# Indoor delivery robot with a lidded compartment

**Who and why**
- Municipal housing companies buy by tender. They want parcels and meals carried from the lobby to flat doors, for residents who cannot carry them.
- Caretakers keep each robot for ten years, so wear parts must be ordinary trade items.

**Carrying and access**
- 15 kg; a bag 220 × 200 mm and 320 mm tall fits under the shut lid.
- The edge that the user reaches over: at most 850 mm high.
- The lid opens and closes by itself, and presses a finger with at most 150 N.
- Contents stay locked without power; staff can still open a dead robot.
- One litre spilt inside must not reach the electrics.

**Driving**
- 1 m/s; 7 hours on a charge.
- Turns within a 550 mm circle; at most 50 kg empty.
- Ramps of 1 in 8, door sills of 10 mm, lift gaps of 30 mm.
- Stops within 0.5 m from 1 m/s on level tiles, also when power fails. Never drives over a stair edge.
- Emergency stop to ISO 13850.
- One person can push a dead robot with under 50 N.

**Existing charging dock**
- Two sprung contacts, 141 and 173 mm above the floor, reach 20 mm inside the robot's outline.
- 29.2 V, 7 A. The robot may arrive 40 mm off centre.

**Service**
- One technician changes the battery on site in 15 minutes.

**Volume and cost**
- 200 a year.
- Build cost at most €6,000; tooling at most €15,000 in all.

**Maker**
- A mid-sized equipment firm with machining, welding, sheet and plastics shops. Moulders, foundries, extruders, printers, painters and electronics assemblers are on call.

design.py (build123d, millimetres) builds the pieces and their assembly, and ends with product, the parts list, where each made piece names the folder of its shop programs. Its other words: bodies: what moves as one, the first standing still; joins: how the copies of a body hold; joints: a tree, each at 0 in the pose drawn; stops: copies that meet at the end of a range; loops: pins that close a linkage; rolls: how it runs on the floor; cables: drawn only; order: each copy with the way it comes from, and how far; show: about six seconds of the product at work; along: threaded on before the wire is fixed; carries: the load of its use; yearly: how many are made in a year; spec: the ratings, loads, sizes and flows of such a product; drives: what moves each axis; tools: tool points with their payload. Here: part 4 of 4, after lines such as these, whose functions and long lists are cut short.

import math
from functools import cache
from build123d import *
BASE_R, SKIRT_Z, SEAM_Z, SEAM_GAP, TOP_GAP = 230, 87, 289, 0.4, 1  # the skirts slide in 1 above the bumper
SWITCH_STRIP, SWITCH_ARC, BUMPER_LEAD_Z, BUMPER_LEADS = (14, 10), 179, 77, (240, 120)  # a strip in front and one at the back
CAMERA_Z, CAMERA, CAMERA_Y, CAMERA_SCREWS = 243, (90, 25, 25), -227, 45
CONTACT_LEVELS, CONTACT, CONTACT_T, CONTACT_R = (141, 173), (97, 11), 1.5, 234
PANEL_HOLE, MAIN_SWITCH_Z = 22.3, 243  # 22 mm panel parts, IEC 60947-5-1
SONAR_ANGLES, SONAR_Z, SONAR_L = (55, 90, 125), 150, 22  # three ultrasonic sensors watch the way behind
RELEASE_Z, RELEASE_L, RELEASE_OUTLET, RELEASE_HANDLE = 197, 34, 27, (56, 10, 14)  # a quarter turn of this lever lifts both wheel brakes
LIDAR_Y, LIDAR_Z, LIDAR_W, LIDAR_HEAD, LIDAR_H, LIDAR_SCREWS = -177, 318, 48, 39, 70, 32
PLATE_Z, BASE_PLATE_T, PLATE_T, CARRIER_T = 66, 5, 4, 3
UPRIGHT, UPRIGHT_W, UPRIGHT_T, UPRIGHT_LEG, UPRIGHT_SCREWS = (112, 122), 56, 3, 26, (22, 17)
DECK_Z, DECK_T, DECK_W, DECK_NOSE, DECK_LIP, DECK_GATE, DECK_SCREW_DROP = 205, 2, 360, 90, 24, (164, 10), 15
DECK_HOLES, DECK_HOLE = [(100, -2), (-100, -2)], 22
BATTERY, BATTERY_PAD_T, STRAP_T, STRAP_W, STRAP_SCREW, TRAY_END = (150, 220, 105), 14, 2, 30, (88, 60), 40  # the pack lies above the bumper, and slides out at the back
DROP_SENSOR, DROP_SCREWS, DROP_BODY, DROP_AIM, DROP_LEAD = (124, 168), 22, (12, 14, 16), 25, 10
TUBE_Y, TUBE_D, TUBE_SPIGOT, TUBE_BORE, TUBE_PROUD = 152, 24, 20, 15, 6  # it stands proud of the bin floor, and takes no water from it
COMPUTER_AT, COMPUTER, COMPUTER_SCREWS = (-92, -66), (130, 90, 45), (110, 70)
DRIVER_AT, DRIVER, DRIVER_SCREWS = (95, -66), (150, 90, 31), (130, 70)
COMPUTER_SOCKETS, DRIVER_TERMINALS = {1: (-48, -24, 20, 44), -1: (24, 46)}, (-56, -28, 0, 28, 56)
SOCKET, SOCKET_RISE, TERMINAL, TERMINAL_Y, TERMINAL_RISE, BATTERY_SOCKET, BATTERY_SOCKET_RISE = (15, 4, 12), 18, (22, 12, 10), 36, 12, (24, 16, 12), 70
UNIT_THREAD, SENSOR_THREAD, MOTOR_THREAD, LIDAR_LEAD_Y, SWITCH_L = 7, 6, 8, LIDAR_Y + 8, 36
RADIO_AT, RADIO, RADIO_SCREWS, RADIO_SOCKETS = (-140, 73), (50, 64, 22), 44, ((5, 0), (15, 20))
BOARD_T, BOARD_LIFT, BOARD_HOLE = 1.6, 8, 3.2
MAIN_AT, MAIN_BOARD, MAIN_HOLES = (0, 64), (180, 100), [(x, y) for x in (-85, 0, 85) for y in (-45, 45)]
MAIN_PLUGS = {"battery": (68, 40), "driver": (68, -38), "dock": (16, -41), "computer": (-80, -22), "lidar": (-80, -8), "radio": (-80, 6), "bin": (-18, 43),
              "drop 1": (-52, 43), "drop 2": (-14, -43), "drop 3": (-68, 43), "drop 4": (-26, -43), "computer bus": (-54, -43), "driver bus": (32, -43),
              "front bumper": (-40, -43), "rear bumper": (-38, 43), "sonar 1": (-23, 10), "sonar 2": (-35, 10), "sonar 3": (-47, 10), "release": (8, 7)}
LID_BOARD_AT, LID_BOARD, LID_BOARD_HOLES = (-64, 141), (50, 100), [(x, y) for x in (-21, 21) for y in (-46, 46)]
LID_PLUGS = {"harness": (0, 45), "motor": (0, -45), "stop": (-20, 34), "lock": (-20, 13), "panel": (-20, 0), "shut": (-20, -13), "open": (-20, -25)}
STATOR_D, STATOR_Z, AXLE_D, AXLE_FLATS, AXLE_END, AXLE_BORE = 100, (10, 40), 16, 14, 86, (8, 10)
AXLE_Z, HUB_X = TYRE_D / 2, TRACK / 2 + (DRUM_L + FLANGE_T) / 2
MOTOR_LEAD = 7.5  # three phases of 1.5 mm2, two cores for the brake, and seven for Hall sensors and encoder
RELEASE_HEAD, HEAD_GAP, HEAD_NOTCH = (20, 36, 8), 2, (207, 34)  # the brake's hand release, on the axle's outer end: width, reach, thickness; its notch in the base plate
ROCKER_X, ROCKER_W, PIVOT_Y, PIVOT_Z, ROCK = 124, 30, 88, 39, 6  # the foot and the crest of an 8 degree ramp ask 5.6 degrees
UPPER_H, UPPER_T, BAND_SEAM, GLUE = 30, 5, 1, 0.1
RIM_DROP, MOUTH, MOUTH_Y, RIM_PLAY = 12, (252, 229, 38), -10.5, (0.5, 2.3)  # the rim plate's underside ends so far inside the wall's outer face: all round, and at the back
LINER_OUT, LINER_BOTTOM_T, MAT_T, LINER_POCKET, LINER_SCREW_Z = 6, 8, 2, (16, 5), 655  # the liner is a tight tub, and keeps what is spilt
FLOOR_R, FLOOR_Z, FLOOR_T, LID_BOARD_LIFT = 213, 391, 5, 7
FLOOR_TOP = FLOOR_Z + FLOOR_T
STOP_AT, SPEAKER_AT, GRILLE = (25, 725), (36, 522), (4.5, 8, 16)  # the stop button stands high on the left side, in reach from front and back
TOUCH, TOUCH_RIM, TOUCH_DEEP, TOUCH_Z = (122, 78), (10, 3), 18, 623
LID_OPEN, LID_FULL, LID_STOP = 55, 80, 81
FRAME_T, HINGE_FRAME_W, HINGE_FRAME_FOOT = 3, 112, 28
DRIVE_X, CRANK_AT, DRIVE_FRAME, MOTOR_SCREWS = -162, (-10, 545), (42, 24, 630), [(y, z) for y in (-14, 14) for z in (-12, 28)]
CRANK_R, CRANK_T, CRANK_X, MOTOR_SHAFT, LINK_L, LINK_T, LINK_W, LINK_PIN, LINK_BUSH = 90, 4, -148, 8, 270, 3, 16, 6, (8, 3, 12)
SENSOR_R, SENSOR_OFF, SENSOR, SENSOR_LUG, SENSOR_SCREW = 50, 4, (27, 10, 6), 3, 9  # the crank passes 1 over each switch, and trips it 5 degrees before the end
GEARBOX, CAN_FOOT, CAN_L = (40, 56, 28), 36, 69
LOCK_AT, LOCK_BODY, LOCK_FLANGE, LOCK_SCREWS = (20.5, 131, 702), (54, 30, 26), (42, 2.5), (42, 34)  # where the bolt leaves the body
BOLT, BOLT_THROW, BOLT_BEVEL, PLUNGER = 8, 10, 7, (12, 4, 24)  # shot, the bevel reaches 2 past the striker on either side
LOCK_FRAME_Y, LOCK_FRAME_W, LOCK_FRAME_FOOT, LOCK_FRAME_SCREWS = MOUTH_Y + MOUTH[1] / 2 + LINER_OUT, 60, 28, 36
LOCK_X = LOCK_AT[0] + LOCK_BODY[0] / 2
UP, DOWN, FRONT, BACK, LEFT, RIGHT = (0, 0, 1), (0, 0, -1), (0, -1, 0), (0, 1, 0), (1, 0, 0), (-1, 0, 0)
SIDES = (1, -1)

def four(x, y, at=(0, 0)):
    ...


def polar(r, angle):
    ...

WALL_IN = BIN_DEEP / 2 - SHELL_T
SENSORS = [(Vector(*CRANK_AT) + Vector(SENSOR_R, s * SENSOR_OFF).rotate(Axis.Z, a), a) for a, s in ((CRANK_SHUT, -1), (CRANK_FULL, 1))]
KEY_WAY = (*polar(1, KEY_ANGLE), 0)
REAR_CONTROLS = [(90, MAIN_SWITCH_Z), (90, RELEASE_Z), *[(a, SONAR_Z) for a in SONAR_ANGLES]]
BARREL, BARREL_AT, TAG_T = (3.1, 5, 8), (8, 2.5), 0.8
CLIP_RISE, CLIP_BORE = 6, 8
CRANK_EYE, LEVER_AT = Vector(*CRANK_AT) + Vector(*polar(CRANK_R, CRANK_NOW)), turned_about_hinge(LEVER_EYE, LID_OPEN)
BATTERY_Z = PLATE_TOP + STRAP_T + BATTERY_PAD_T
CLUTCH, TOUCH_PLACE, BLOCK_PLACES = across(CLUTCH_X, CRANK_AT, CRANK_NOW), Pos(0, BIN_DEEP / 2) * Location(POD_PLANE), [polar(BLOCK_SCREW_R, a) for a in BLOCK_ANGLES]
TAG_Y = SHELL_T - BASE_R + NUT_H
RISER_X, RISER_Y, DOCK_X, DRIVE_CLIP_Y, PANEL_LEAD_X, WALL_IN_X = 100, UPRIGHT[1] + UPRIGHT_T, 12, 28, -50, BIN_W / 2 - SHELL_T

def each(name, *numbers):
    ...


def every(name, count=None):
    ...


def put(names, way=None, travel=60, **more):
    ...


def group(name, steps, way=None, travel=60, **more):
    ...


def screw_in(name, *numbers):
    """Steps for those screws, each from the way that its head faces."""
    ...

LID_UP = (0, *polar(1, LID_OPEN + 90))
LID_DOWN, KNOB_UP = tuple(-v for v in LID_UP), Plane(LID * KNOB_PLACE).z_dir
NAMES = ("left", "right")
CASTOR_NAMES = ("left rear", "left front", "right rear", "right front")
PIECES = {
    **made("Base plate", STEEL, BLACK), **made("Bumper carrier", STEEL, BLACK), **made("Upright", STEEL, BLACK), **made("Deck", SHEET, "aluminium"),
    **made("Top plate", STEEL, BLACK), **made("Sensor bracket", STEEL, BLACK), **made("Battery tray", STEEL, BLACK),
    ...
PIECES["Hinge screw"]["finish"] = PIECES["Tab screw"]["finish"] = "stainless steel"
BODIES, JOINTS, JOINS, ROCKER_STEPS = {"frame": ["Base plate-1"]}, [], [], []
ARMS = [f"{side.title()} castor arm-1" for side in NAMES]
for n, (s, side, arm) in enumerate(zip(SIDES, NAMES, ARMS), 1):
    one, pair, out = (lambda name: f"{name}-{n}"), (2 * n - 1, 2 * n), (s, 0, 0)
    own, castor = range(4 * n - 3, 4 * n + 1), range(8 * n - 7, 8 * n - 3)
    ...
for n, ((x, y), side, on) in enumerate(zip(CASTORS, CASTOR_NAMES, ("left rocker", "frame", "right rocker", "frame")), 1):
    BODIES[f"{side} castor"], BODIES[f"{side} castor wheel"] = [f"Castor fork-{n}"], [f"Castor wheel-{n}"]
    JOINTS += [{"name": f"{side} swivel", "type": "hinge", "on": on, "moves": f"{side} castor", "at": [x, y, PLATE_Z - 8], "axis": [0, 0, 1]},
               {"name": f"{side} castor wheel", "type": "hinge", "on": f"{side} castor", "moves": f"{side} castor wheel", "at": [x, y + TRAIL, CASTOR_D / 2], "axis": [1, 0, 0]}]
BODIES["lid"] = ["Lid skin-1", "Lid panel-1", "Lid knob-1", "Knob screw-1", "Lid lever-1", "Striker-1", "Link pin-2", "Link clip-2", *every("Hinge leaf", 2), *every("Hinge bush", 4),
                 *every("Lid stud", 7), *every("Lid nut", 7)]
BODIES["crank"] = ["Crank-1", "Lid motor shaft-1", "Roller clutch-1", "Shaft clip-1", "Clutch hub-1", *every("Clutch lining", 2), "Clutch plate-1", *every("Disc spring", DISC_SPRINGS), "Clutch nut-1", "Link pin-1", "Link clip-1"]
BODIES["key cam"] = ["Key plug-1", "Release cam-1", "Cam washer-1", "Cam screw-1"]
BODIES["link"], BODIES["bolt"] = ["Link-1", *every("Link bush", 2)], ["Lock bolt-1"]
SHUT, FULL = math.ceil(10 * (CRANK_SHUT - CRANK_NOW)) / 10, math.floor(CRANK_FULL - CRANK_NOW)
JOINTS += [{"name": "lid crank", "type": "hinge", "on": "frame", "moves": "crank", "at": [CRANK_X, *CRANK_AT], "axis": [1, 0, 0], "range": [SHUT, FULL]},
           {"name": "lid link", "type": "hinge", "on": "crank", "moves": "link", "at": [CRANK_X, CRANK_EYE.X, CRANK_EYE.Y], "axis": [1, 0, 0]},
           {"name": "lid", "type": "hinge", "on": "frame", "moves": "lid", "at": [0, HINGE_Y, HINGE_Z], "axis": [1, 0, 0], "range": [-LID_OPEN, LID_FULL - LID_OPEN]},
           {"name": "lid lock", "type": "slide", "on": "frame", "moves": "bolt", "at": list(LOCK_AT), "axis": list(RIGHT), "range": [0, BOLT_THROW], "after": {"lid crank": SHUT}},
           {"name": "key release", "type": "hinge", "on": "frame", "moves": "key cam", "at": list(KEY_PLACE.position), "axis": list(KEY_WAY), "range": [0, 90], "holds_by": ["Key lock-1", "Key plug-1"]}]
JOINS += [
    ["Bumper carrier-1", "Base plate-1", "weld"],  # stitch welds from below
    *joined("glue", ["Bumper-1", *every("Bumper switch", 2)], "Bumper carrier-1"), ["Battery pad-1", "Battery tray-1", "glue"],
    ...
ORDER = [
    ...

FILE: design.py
    *group("bin wall", [put("Bin wall-1"), put("Touch pod-1", BACK), *screw_in("Pod screw"), put("Touch panel-1", Plane(TOUCH_PLACE).z_dir), *screw_in("Touch screw"),
                        put(["Speaker-1", "Cable clip-9"], FRONT), put("Stop button-1", LEFT), put(["Panel nut-1", "Cable clip-11"], RIGHT),
                        put(every("Lap strip", 2), BACK), put("Front panel-1", FRONT), put(every("Wall block", 4), DOWN), put("Rim ledge-1", FRONT), put("Upper band-1", UP, 150),
                        put(every("Hinge spacer", 4), FRONT, 20)], UP, 450), *screw_in("Wall screw"),
    put(["Key lock-1", "Key plug-1"], KEY_WAY, 40),
    *[put(name, path=[list(-run * Vector(KEY_WAY)), [62, -20, 0], [0, 0, 200]]) for name, run in (("Key nut-1", 30), ("Release cam-1", 4), ("Cam washer-1", 4), ("Cam screw-1", 10))],
    put("Hinge frame-1", path=[[0, 30, 0], [0, 0, 450]]), *screw_in("Frame screw", 1, 2, 3),
    *group("liner", [put("Liner wall-1"), put("Liner bottom-1", DOWN), put("Rim plate-1", UP), put(["Rim kerb-1", "Hinge guard-1"], UP), put("Gasket-1", UP)], UP, 450),
    *screw_in("Liner screw"), put("Rim sealant-1", in_place="poured"), put("Liner mat-1", UP, 450),
    *group("lid", [
        put("Lid panel-1"), put(every("Lid stud", 6), LID_UP, 20), put("Lid stud-7", KNOB_UP, 20), put("Lid skin-1", LID_UP), put("Lid knob-1", KNOB_UP, 20),
        put("Striker-1", -KNOB_UP, 20), put("Lid nut-7", -KNOB_UP, 20), *screw_in("Knob screw"),
        *[step for n in (1, 2) for step in group(f"hinge {n}", [put(f"Hinge leaf-{n}"), put(f"Hinge bush-{2 * n - 1}", LEFT, 20), put(f"Hinge bush-{2 * n}", RIGHT, 20), put(f"Hinge block-{n}", DOWN),
                                                                  put(f"Hinge pin-{n}", (RIGHT, LEFT)[n - 1], 80), put(f"Hinge clip-{n}", BACK, 20)], LID_DOWN)],
        put("Lid lever-1", LID_DOWN), put(every("Lid nut", 6), LID_DOWN, 20)], UP, 150), *screw_in("Hinge screw"),  # the lid nuts go on with thread lock
    put("Link pin-2", LEFT, 20), put("Link clip-2", FRONT, 20),
    put("Battery-1", BACK, 380), put("Battery stop-1", path=[[0, 0, 20], [0, 160, 0]]), put(every("Stop screw"), path=[[0, 0, 25], [0, 160, 0]]),
    *group("rear skirt", [put("Rear skirt-1"), put(each("Skirt block", 3, 4), FRONT), put(each("Block insert", 3, 4), UP, 20),
                          *[step for n, (name, (a, _)) in enumerate(zip(["Main switch-1", "Brake release lever-1", *every("Rear sonar", 3)], REAR_CONTROLS), 2)
                            for step in (put(name, (*polar(1, a), 0)), put(f"Panel nut-{n}", (*polar(-1, a), 0)))]], BACK, 300),
    *screw_in("Tab screw"), *screw_in("Skirt screw", 3, 4)]


# ---- Cables
def lead(d, colour, *corners, arm=None, on_arm=0, bend=3.25):
    """A cable along those corners, each rounded to so many diameters; its first bends may ride on a rocker."""
    corners = [Vector(*corner) for corner in corners]
    ways = [(b - a).normalized() for a, b in zip(corners, corners[1:])]
    points, r = [(0, corners[0], ways[0])], bend * d
    for k, (corner, a, b) in enumerate(zip(corners[1:], ways, ways[1:]), 1):
        half = math.radians(a.get_angle(b)) / 2
        middle = corner + (b - a).normalized() * r * (1 / math.cos(half) - 1)
        points += [(k, corner - a * r * math.tan(half), a), (k, middle, (a + b).normalized()), (k, corner + b * r * math.tan(half), b)]
    points.append((len(corners), corners[-1], ways[-1]))
    return {"d": d, "finish": f"{colour} plastic", "through": [[arm if arm and k <= on_arm else "frame", list(at), list(way)] for k, at, way in points]}


def main_plug(name, rise, aside=0):
    """The two corners of a cable that rises from that plug."""
    x, y = MAIN_AT[0] + MAIN_PLUGS[name][0] + aside, MAIN_AT[1] + MAIN_PLUGS[name][1]
    return (x, y, DECK_Z + BOARD_LIFT + BOARD_T), (x, y, rise)


def lid_plug(name, rise):
    x, y = LID_BOARD_AT[0] + LID_PLUGS[name][1], LID_BOARD_AT[1] - LID_PLUGS[name][0]
    return (x, y, FLOOR_TOP + LID_BOARD_LIFT + BOARD_T), (x, y, rise)


def terminal(k, rise, aside=0):
    """The two corners of a cable that comes down on that terminal of the servo driver."""
    x, y = DRIVER_AT[0] + DRIVER_TERMINALS[k] + aside, DRIVER_AT[1] + TERMINAL_Y
    return (x, y, rise), (x, y, DECK_Z + TERMINAL_RISE + TERMINAL[2])


def socket(k, side, run):
    """The two corners of a cable that goes into that socket of the computer, at its back (side 1) or in front (-1)."""
    x, y = COMPUTER_AT[0] + COMPUTER_SOCKETS[side][k], COMPUTER_AT[1] + side * (COMPUTER[1] + SOCKET[1]) / 2
    return (x, y + side * run, DECK_Z + SOCKET_RISE), (x, y, DECK_Z + SOCKET_RISE)


def motor_lead(s, side, rise, k):
    """It leaves the axle's end, and rises in a bow that gives with the rocker."""
    end, (x, y) = HUB_X - AXLE_END, DECK_HOLES[s < 0]
    turn = s * (end - 3.3 * MOTOR_LEAD)
    return lead(MOTOR_LEAD, "black", (s * (end + AXLE_BORE[1]), 0, AXLE_Z), (turn, 0, AXLE_Z), (turn, 0, 118), (s * 102, -20, 152), (x, y, 188), (x, y, rise), *terminal(k, rise), arm=f"{side} rocker", on_arm=1)


def release_cable(s, side):
    """A Bowden cable from a hub's release head to the lever; its bow gives with the rocker."""
    (width, reach, thick), y = RELEASE_HEAD, BASE_R - RELEASE_OUTLET
    x = HUB_X + HEAD_GAP + thick / 2
    corners = [(x, 0, AXLE_Z + reach + width / 2), (x, 0, 184), (x, 70, 184), (150, 155, 188), (70, y, RELEASE_Z), (10, y, RELEASE_Z)]
    return lead(4, "black", *[(s * x, y, z) for x, y, z in corners], arm=f"{side} rocker", bend=10)


def sonar_lead(n, rise, via, drop=None):
    """From that plug, down behind the rear skirt and into the back of the sensor."""
    back, turn = (polar(BASE_R - SONAR_L - run, SONAR_ANGLES[n - 1]) for run in (0, 15))
    drop = drop or turn
    return lead(2.5, "green", *main_plug(f"sonar {n}", rise), (*via, rise), (*drop, rise), (*drop, SONAR_Z), *[(*turn, SONAR_Z)] * (drop != turn), (*back, SONAR_Z))


def switch_end(k, run):
    at, angle = SENSORS[k]
    return [(DRIVE_X + FRAME_T + 1.5, *tuple(at + Vector(*polar(SENSOR[0] / 2 + length, angle)))[:2]) for length in (run, 0)]


def riser(n, aside, off=0):
    """The three corners of a cable that runs down inside that upright, through its clip."""
    x, y = four(RISER_X, RISER_Y + CLIP_RISE + off)[n - 1]
    return (x + aside, y + math.copysign(22, y), 198), (x + aside, y, 172), (x + aside, y, 104)


def to_eye(n):
    return (*EYES[n - 1], 104), (*EYES[n - 1], PLATE_Z)


def strip_leads(plug, angle, rise, *corners):
    """The two cores that run side by side from that plug to a bumper strip."""
    return [lead(1.8, colour, *main_plug(plug, rise + s, s), *[(x + s, y, z + s) for x, y, z in corners], *[(*polar(r, angle), BUMPER_LEAD_Z + s) for r in (190, BASE_R + GLUE)])
            for s, colour in zip(SIDES, ("yellow", "white"))]


def to_touch(x):
    """The two corners of a cable that goes through the wall into the back of the touch panel."""
    return [(TOUCH_PLACE * Pos(-x, 0, -TOUCH_DEEP - run)).position for run in (32, 0)]


def dock_lead(s, colour, z, low):
    x, y, tag = DOCK_X + 1.6 * s, -UPRIGHT[1] - CLIP_RISE, TAG_Y + BARREL_AT[1]
    return lead(3, colour, *main_plug("dock", 240, 2.5 * s), (x, y, 240), (x, y, low), (60, -165, low), (32, -195, z), (32, tag, z), (BARREL_AT[0] + BARREL[2] / 2, tag, z))


SOCKET_Y, SOCKET_Z = (BATTERY[1] + BATTERY_SOCKET[1]) / 2, BATTERY_Z + BATTERY_SOCKET_RISE
SWITCH_BACK, BEHIND_DRIVE, BEHIND_LOCK = BASE_R - SWITCH_L, DRIVE_X - CLIP_RISE, LOCK_FRAME_Y + FRAME_T + CLIP_RISE
EYES, MOTOR_END = four(*DROP_SENSOR), (DRIVE_X - GEARBOX[2] / 2, CRANK_AT[0], CRANK_AT[1] + CAN_FOOT + CAN_L)
RADIO_NET, RADIO_SUPPLY, RADIO_TOP = *[(RADIO_AT[0] + x, RADIO_AT[1] + y) for x, y in RADIO_SOCKETS], DECK_Z + RADIO[2] + SOCKET[1] / 2
# Rails
#   Battery   24 V, 25 A fuse: battery, main switch, main board J1 (6 mm2).
#   Drives    24 V, 16 A peak: drive relay K1, J2, servo driver. A 22 ohm resistor fills the capacitors before K1 closes, and the controller
#             reads this rail: it closes K1 only on a full one, and refuses to run if the rail stays up while K1 is off.
#   Controls  24 V, 5 A fuse: the converters, and the bin harness to the stop button and to the lid board's converter (1 A fuse).
#   Stop      24 V from the stop button: K1's coil, both hub brakes (0.3 A each), the driver's enable, and the lid's bridge and lock (2 A fuse).
#             Pressed, or with no supply, it cuts and disables the drives, the springs put the brakes on, the lid stops and its bolt shoots.
#             Both controllers read this rail. They stay on, with touch panel, speaker and bus, and say that the button is pressed.
#   Charging  29.2 V, 7 A, 10 A fuse: charging strips, J3, ideal diode U6. Current only flows in, so the strips are never live from the pack.
#   12 V      3 A from U5: computer (1.5 A), lidar (0.3 A), radio (0.25 A). The depth camera takes 5 V from the computer's USB.
#   5 V       1 A from U4 on each board: drop sensors and rear sonars; touch panel, limit switches and the lid motor's encoder; 3.3 V from it for the controllers.
# Motors and sensors
#   Each hub motor with its Hall sensors, encoder and brake: one channel of the servo driver, by the lead through its axle. The brakes' supply and the enable come by J10.
#   The two brakes give 145 N: on tiles of friction 0.6 they stop the laden robot from 1.2 m/s in 0.4 m, and hold it on 8 degrees (80 N). It speeds up by 1 m/s2 at most.
#   The lever on the rear skirt lifts both by Bowden cables, with or without power, and the robot is pushed away with about 15 N. Its switch (J19) lies in
#   series with K1's coil: with the brakes lifted, the drives are cut.
#   Bumper strips, front J8 and rear J15: in series in the enable line. A touch makes the driver brake, but leaves it powered; the controller sees which
#   strip is pressed, and may bridge that one to back off.
#   Lid motor and its encoder: bridge U5 (limit 0.44 A = 2.5 N m, current read by the controller) and J3 of the lid board. Limit switches: its J5 and J6.
#   Stop button: J2. Touch panel, which feeds the speaker: J4. Lid lock (0.25 A) and its bolt switch: J7.
#   Drop sensors: J11 to J14 of the main board. Rear sonars: J16 to J18. Lidar, depth camera and radio: the computer. One CAN bus joins computer, driver and both boards.
# The leads and Bowden cables that end on a skirt hang in loops, so that it comes off far enough to undo them.
CABLES = [
    lead(4.5, "red", (-4, SOCKET_Y, SOCKET_Z), (-4, 175, SOCKET_Z), (-55, 175, SOCKET_Z), (-55, 168, MAIN_SWITCH_Z), (-4, 168, MAIN_SWITCH_Z), (-4, SWITCH_BACK, MAIN_SWITCH_Z)),
    lead(4.5, "red", *main_plug("battery", MAIN_SWITCH_Z, -3.6), (62, 165, MAIN_SWITCH_Z), (62, 165, 180), (4, 160, 180), (4, 160, MAIN_SWITCH_Z), (4, SWITCH_BACK, MAIN_SWITCH_Z)),
    lead(4.5, "black", *main_plug("battery", 250, 3.6), (72, 140, 250), (72, 140, SOCKET_Z), (4, 140, SOCKET_Z), (4, SOCKET_Y, SOCKET_Z)),
    *[lead(4, colour, *main_plug("driver", 255, 3.6 * s), *terminal(2, 255, 4 * s)) for s, colour in ((-1, "red"), (1, "black"))],
    motor_lead(1, "left", 262, 4), motor_lead(-1, "right", 290, 1),
    dock_lead(1, "red", CONTACT_LEVELS[1], 150), dock_lead(-1, "black", CONTACT_LEVELS[0], 120),
    lead(2.5, "grey", *main_plug("drop 1", 264), (-20, 128, 264), (RISER_X, 153, 264), *riser(1, 0), *to_eye(1)),
    lead(2.5, "grey", *main_plug("drop 2", 234), (-8, -153, 234), (-8, -153, 198), *riser(2, 0), *to_eye(2)),
    lead(2.5, "grey", *main_plug("drop 3", 234), (-68, 150, 234), (-RISER_X - 2, 153, 234), *riser(3, -2), *to_eye(3)),
    lead(2.5, "grey", *main_plug("drop 4", 234), (-17, -153, 234), (-17, -153, 198), *riser(4, -2), *to_eye(4)),
    *strip_leads("front bumper", BUMPER_LEADS[0], 240, (0, -10, 240), (0, -146, 240), (0, -146, 188), (1.5 - RISER_X, -146, 188), (1.5 - RISER_X, -RISER_Y - CLIP_RISE, 166), riser(4, 1.5)[2]),
    *strip_leads("rear bumper", BUMPER_LEADS[1], 228, (-38, 160, 228), *riser(3, 1.5)),
    lead(4, "black", *main_plug("computer", 252), (-72, 0, 252), *socket(2, 1, 19)),
    lead(3, "purple", *main_plug("computer bus", 245), (-48, -4, 245), *socket(3, 1, 15)),
    lead(4.5, "purple", *main_plug("driver bus", 250), *terminal(0, 250)),
    lead(3, "black", *main_plug("radio", 248), (*RADIO_SUPPLY, 248), (*RADIO_SUPPLY, RADIO_TOP)),
    lead(5, "blue", (*RADIO_NET, RADIO_TOP), (*RADIO_NET, 285), (*socket(0, 1, 52)[0][:2], 285), *socket(0, 1, 52)),
    lead(3, "black", *main_plug("lidar", 275), (4, LIDAR_LEAD_Y, 275), (4, LIDAR_LEAD_Y, LIDAR_Z)),
    lead(5, "blue", (-3, LIDAR_LEAD_Y, LIDAR_Z), (-3, LIDAR_LEAD_Y, 262), (-46, -150, 262), *socket(1, -1, 37)),
    lead(4, "black", (0, CAMERA_Y + CAMERA[2], CAMERA_Z), (0, -182, CAMERA_Z), (-68, -182, CAMERA_Z), *socket(0, -1, 27)),
    release_cable(1, "left"), release_cable(-1, "right"),
    lead(2.5, "yellow", *main_plug("release", 252), (28, 184, 252), (28, 184, RELEASE_Z), (0, 184, RELEASE_Z), (0, BASE_R - RELEASE_L, RELEASE_Z)),
    sonar_lead(1, 272, (40, 158)), sonar_lead(2, 256, (-28, 130), (-28, 193)), sonar_lead(3, 256, (-42, 158)),
    lead(5, "grey", *main_plug("bin", 280), (0, TUBE_Y, 310), (0, TUBE_Y, 424), (44, 167, 436), (44, 124, 440), *lid_plug("harness", 440)[::-1]),
    lead(4.5, "black", *lid_plug("motor", 432), (-140, 125, 432), (BEHIND_DRIVE, 80, 410), (BEHIND_DRIVE, DRIVE_CLIP_Y - 1.4, 410), (BEHIND_DRIVE, DRIVE_CLIP_Y - 1.4, 678), (*MOTOR_END[:2], 678), MOTOR_END),
    lead(2.5, "orange", *lid_plug("shut", 442), (-130, 142, 442), *switch_end(0, 55)),
    lead(2.5, "orange", *lid_plug("open", 420), (-138, 142, 420), (-172, 100, 440), (BEHIND_DRIVE, DRIVE_CLIP_Y + 2.2, 440), (BEHIND_DRIVE, DRIVE_CLIP_Y + 2.2, 625),
         (BEHIND_DRIVE, 46, 660), *switch_end(1, 62)),
    lead(4, "yellow", *lid_plug("stop", 424), (-20, 186, 424), (60, 176, 424), (150, 90, 425), (160, STOP_AT[0], 425), (160, STOP_AT[0], 520), *[(WALL_IN_X - CLIP_RISE, STOP_AT[0], z) for z in (580, 660)],
         (170, STOP_AT[0], 690), (170, STOP_AT[0], STOP_AT[1] - 10)),
    lead(3.5, "white", *lid_plug("lock", 428), (-34, 130, 428), (26, BEHIND_LOCK, 428), (26, BEHIND_LOCK, 470), (LOCK_X, BEHIND_LOCK, 520), (LOCK_X, BEHIND_LOCK, LOCK_AT[2] - LOCK_BODY[2] / 2)),
    lead(4, "grey", *lid_plug("panel", 429), (PANEL_LEAD_X + 6, 188, 429), (PANEL_LEAD_X, 172, 464), *[(PANEL_LEAD_X, WALL_IN - CLIP_RISE, z) for z in (490, 550)], *to_touch(PANEL_LEAD_X)),
    lead(2.5, "black", (SPEAKER_AT[0], 164, SPEAKER_AT[1] + 12), (SPEAKER_AT[0], 164, 560), *to_touch(SPEAKER_AT[0])),
]

product = {
    "name": "Indoor delivery robot with lidded bin",
    "yearly": 200,
    "pieces": PIECES,
    "bodies": BODIES,
    "joins": JOINS,
    "joints": JOINTS,
    "loops": [{"between": ["link", "lid"], "at": [CRANK_X, LEVER_AT.X, LEVER_AT.Y], "axis": [1, 0, 0]}],
    "stops": [{"joint": "lid", "at": -LID_OPEN, "between": ["Lid panel-1", "Gasket-1"]},
              *[{"joint": f"{side} rocker", "at": at, "between": pair} for n, (side, arm) in enumerate(zip(NAMES, ARMS), 1)
                for at, pair in ((-ROCK, [f"Rocker-{n}", f"Buffer-{n}"]), (ROCK, [arm, f"Buffer-{n + 2}"]))]],
    "drives": [*[{"joint": f"{side} wheel", "by": [f"Hub axle-{n}", f"Hub drum-{n}"], "rated": 5, "peak": 10, "speed": 835, "brake": True} for n, side in enumerate(NAMES, 1)],
               # The clutch and the current limit let 2.5 of the lid motor's 4 N m through. It has no brake: the worm locks itself
               {"joint": "lid crank", "by": ["Lid motor-1", "Lid motor shaft-1"], "rated": 2.5, "peak": 2.5, "speed": 60, "brake": True},
               {"joint": "lid lock", "by": ["Lid lock-1", "Lock bolt-1"], "rated": 5, "peak": 5, "speed": 100}],
    "rolls": {"along": list(FRONT), "wheels": [*[[f"{side} wheel", f"Tyre-{n}"] for n, side in enumerate(NAMES, 1)], *[[f"{side} castor wheel", f"Castor wheel-{n}"] for n, side in enumerate(CASTOR_NAMES, 1)]]},
    "tools": [{"on": "Liner mat-1", "at": [0, MOUTH_Y, FLOOR_TOP + LINER_BOTTOM_T + MAT_T], "payload_kg": 15}],
    "carries": [{"on": ["Liner mat-1"], "newtons": 150}],
    "cables": CABLES,
    "order": ORDER,
    "show": [{"move": {"lid crank": SHUT}, "seconds": 1.5}, {"move": {"lid lock": BOLT_THROW}, "seconds": 0.2}, {"move": {"roll": 700}, "seconds": 2},
             {"move": {"lid lock": 0}, "seconds": 0.2}, {"move": {"lid crank": FULL}, "seconds": 2.3}, {"move": {"lid crank": 0}, "seconds": 0.9}],
    "spec": {"grams": 43000, "volts": 24, "watts": 80, "run_hours": 7},
}
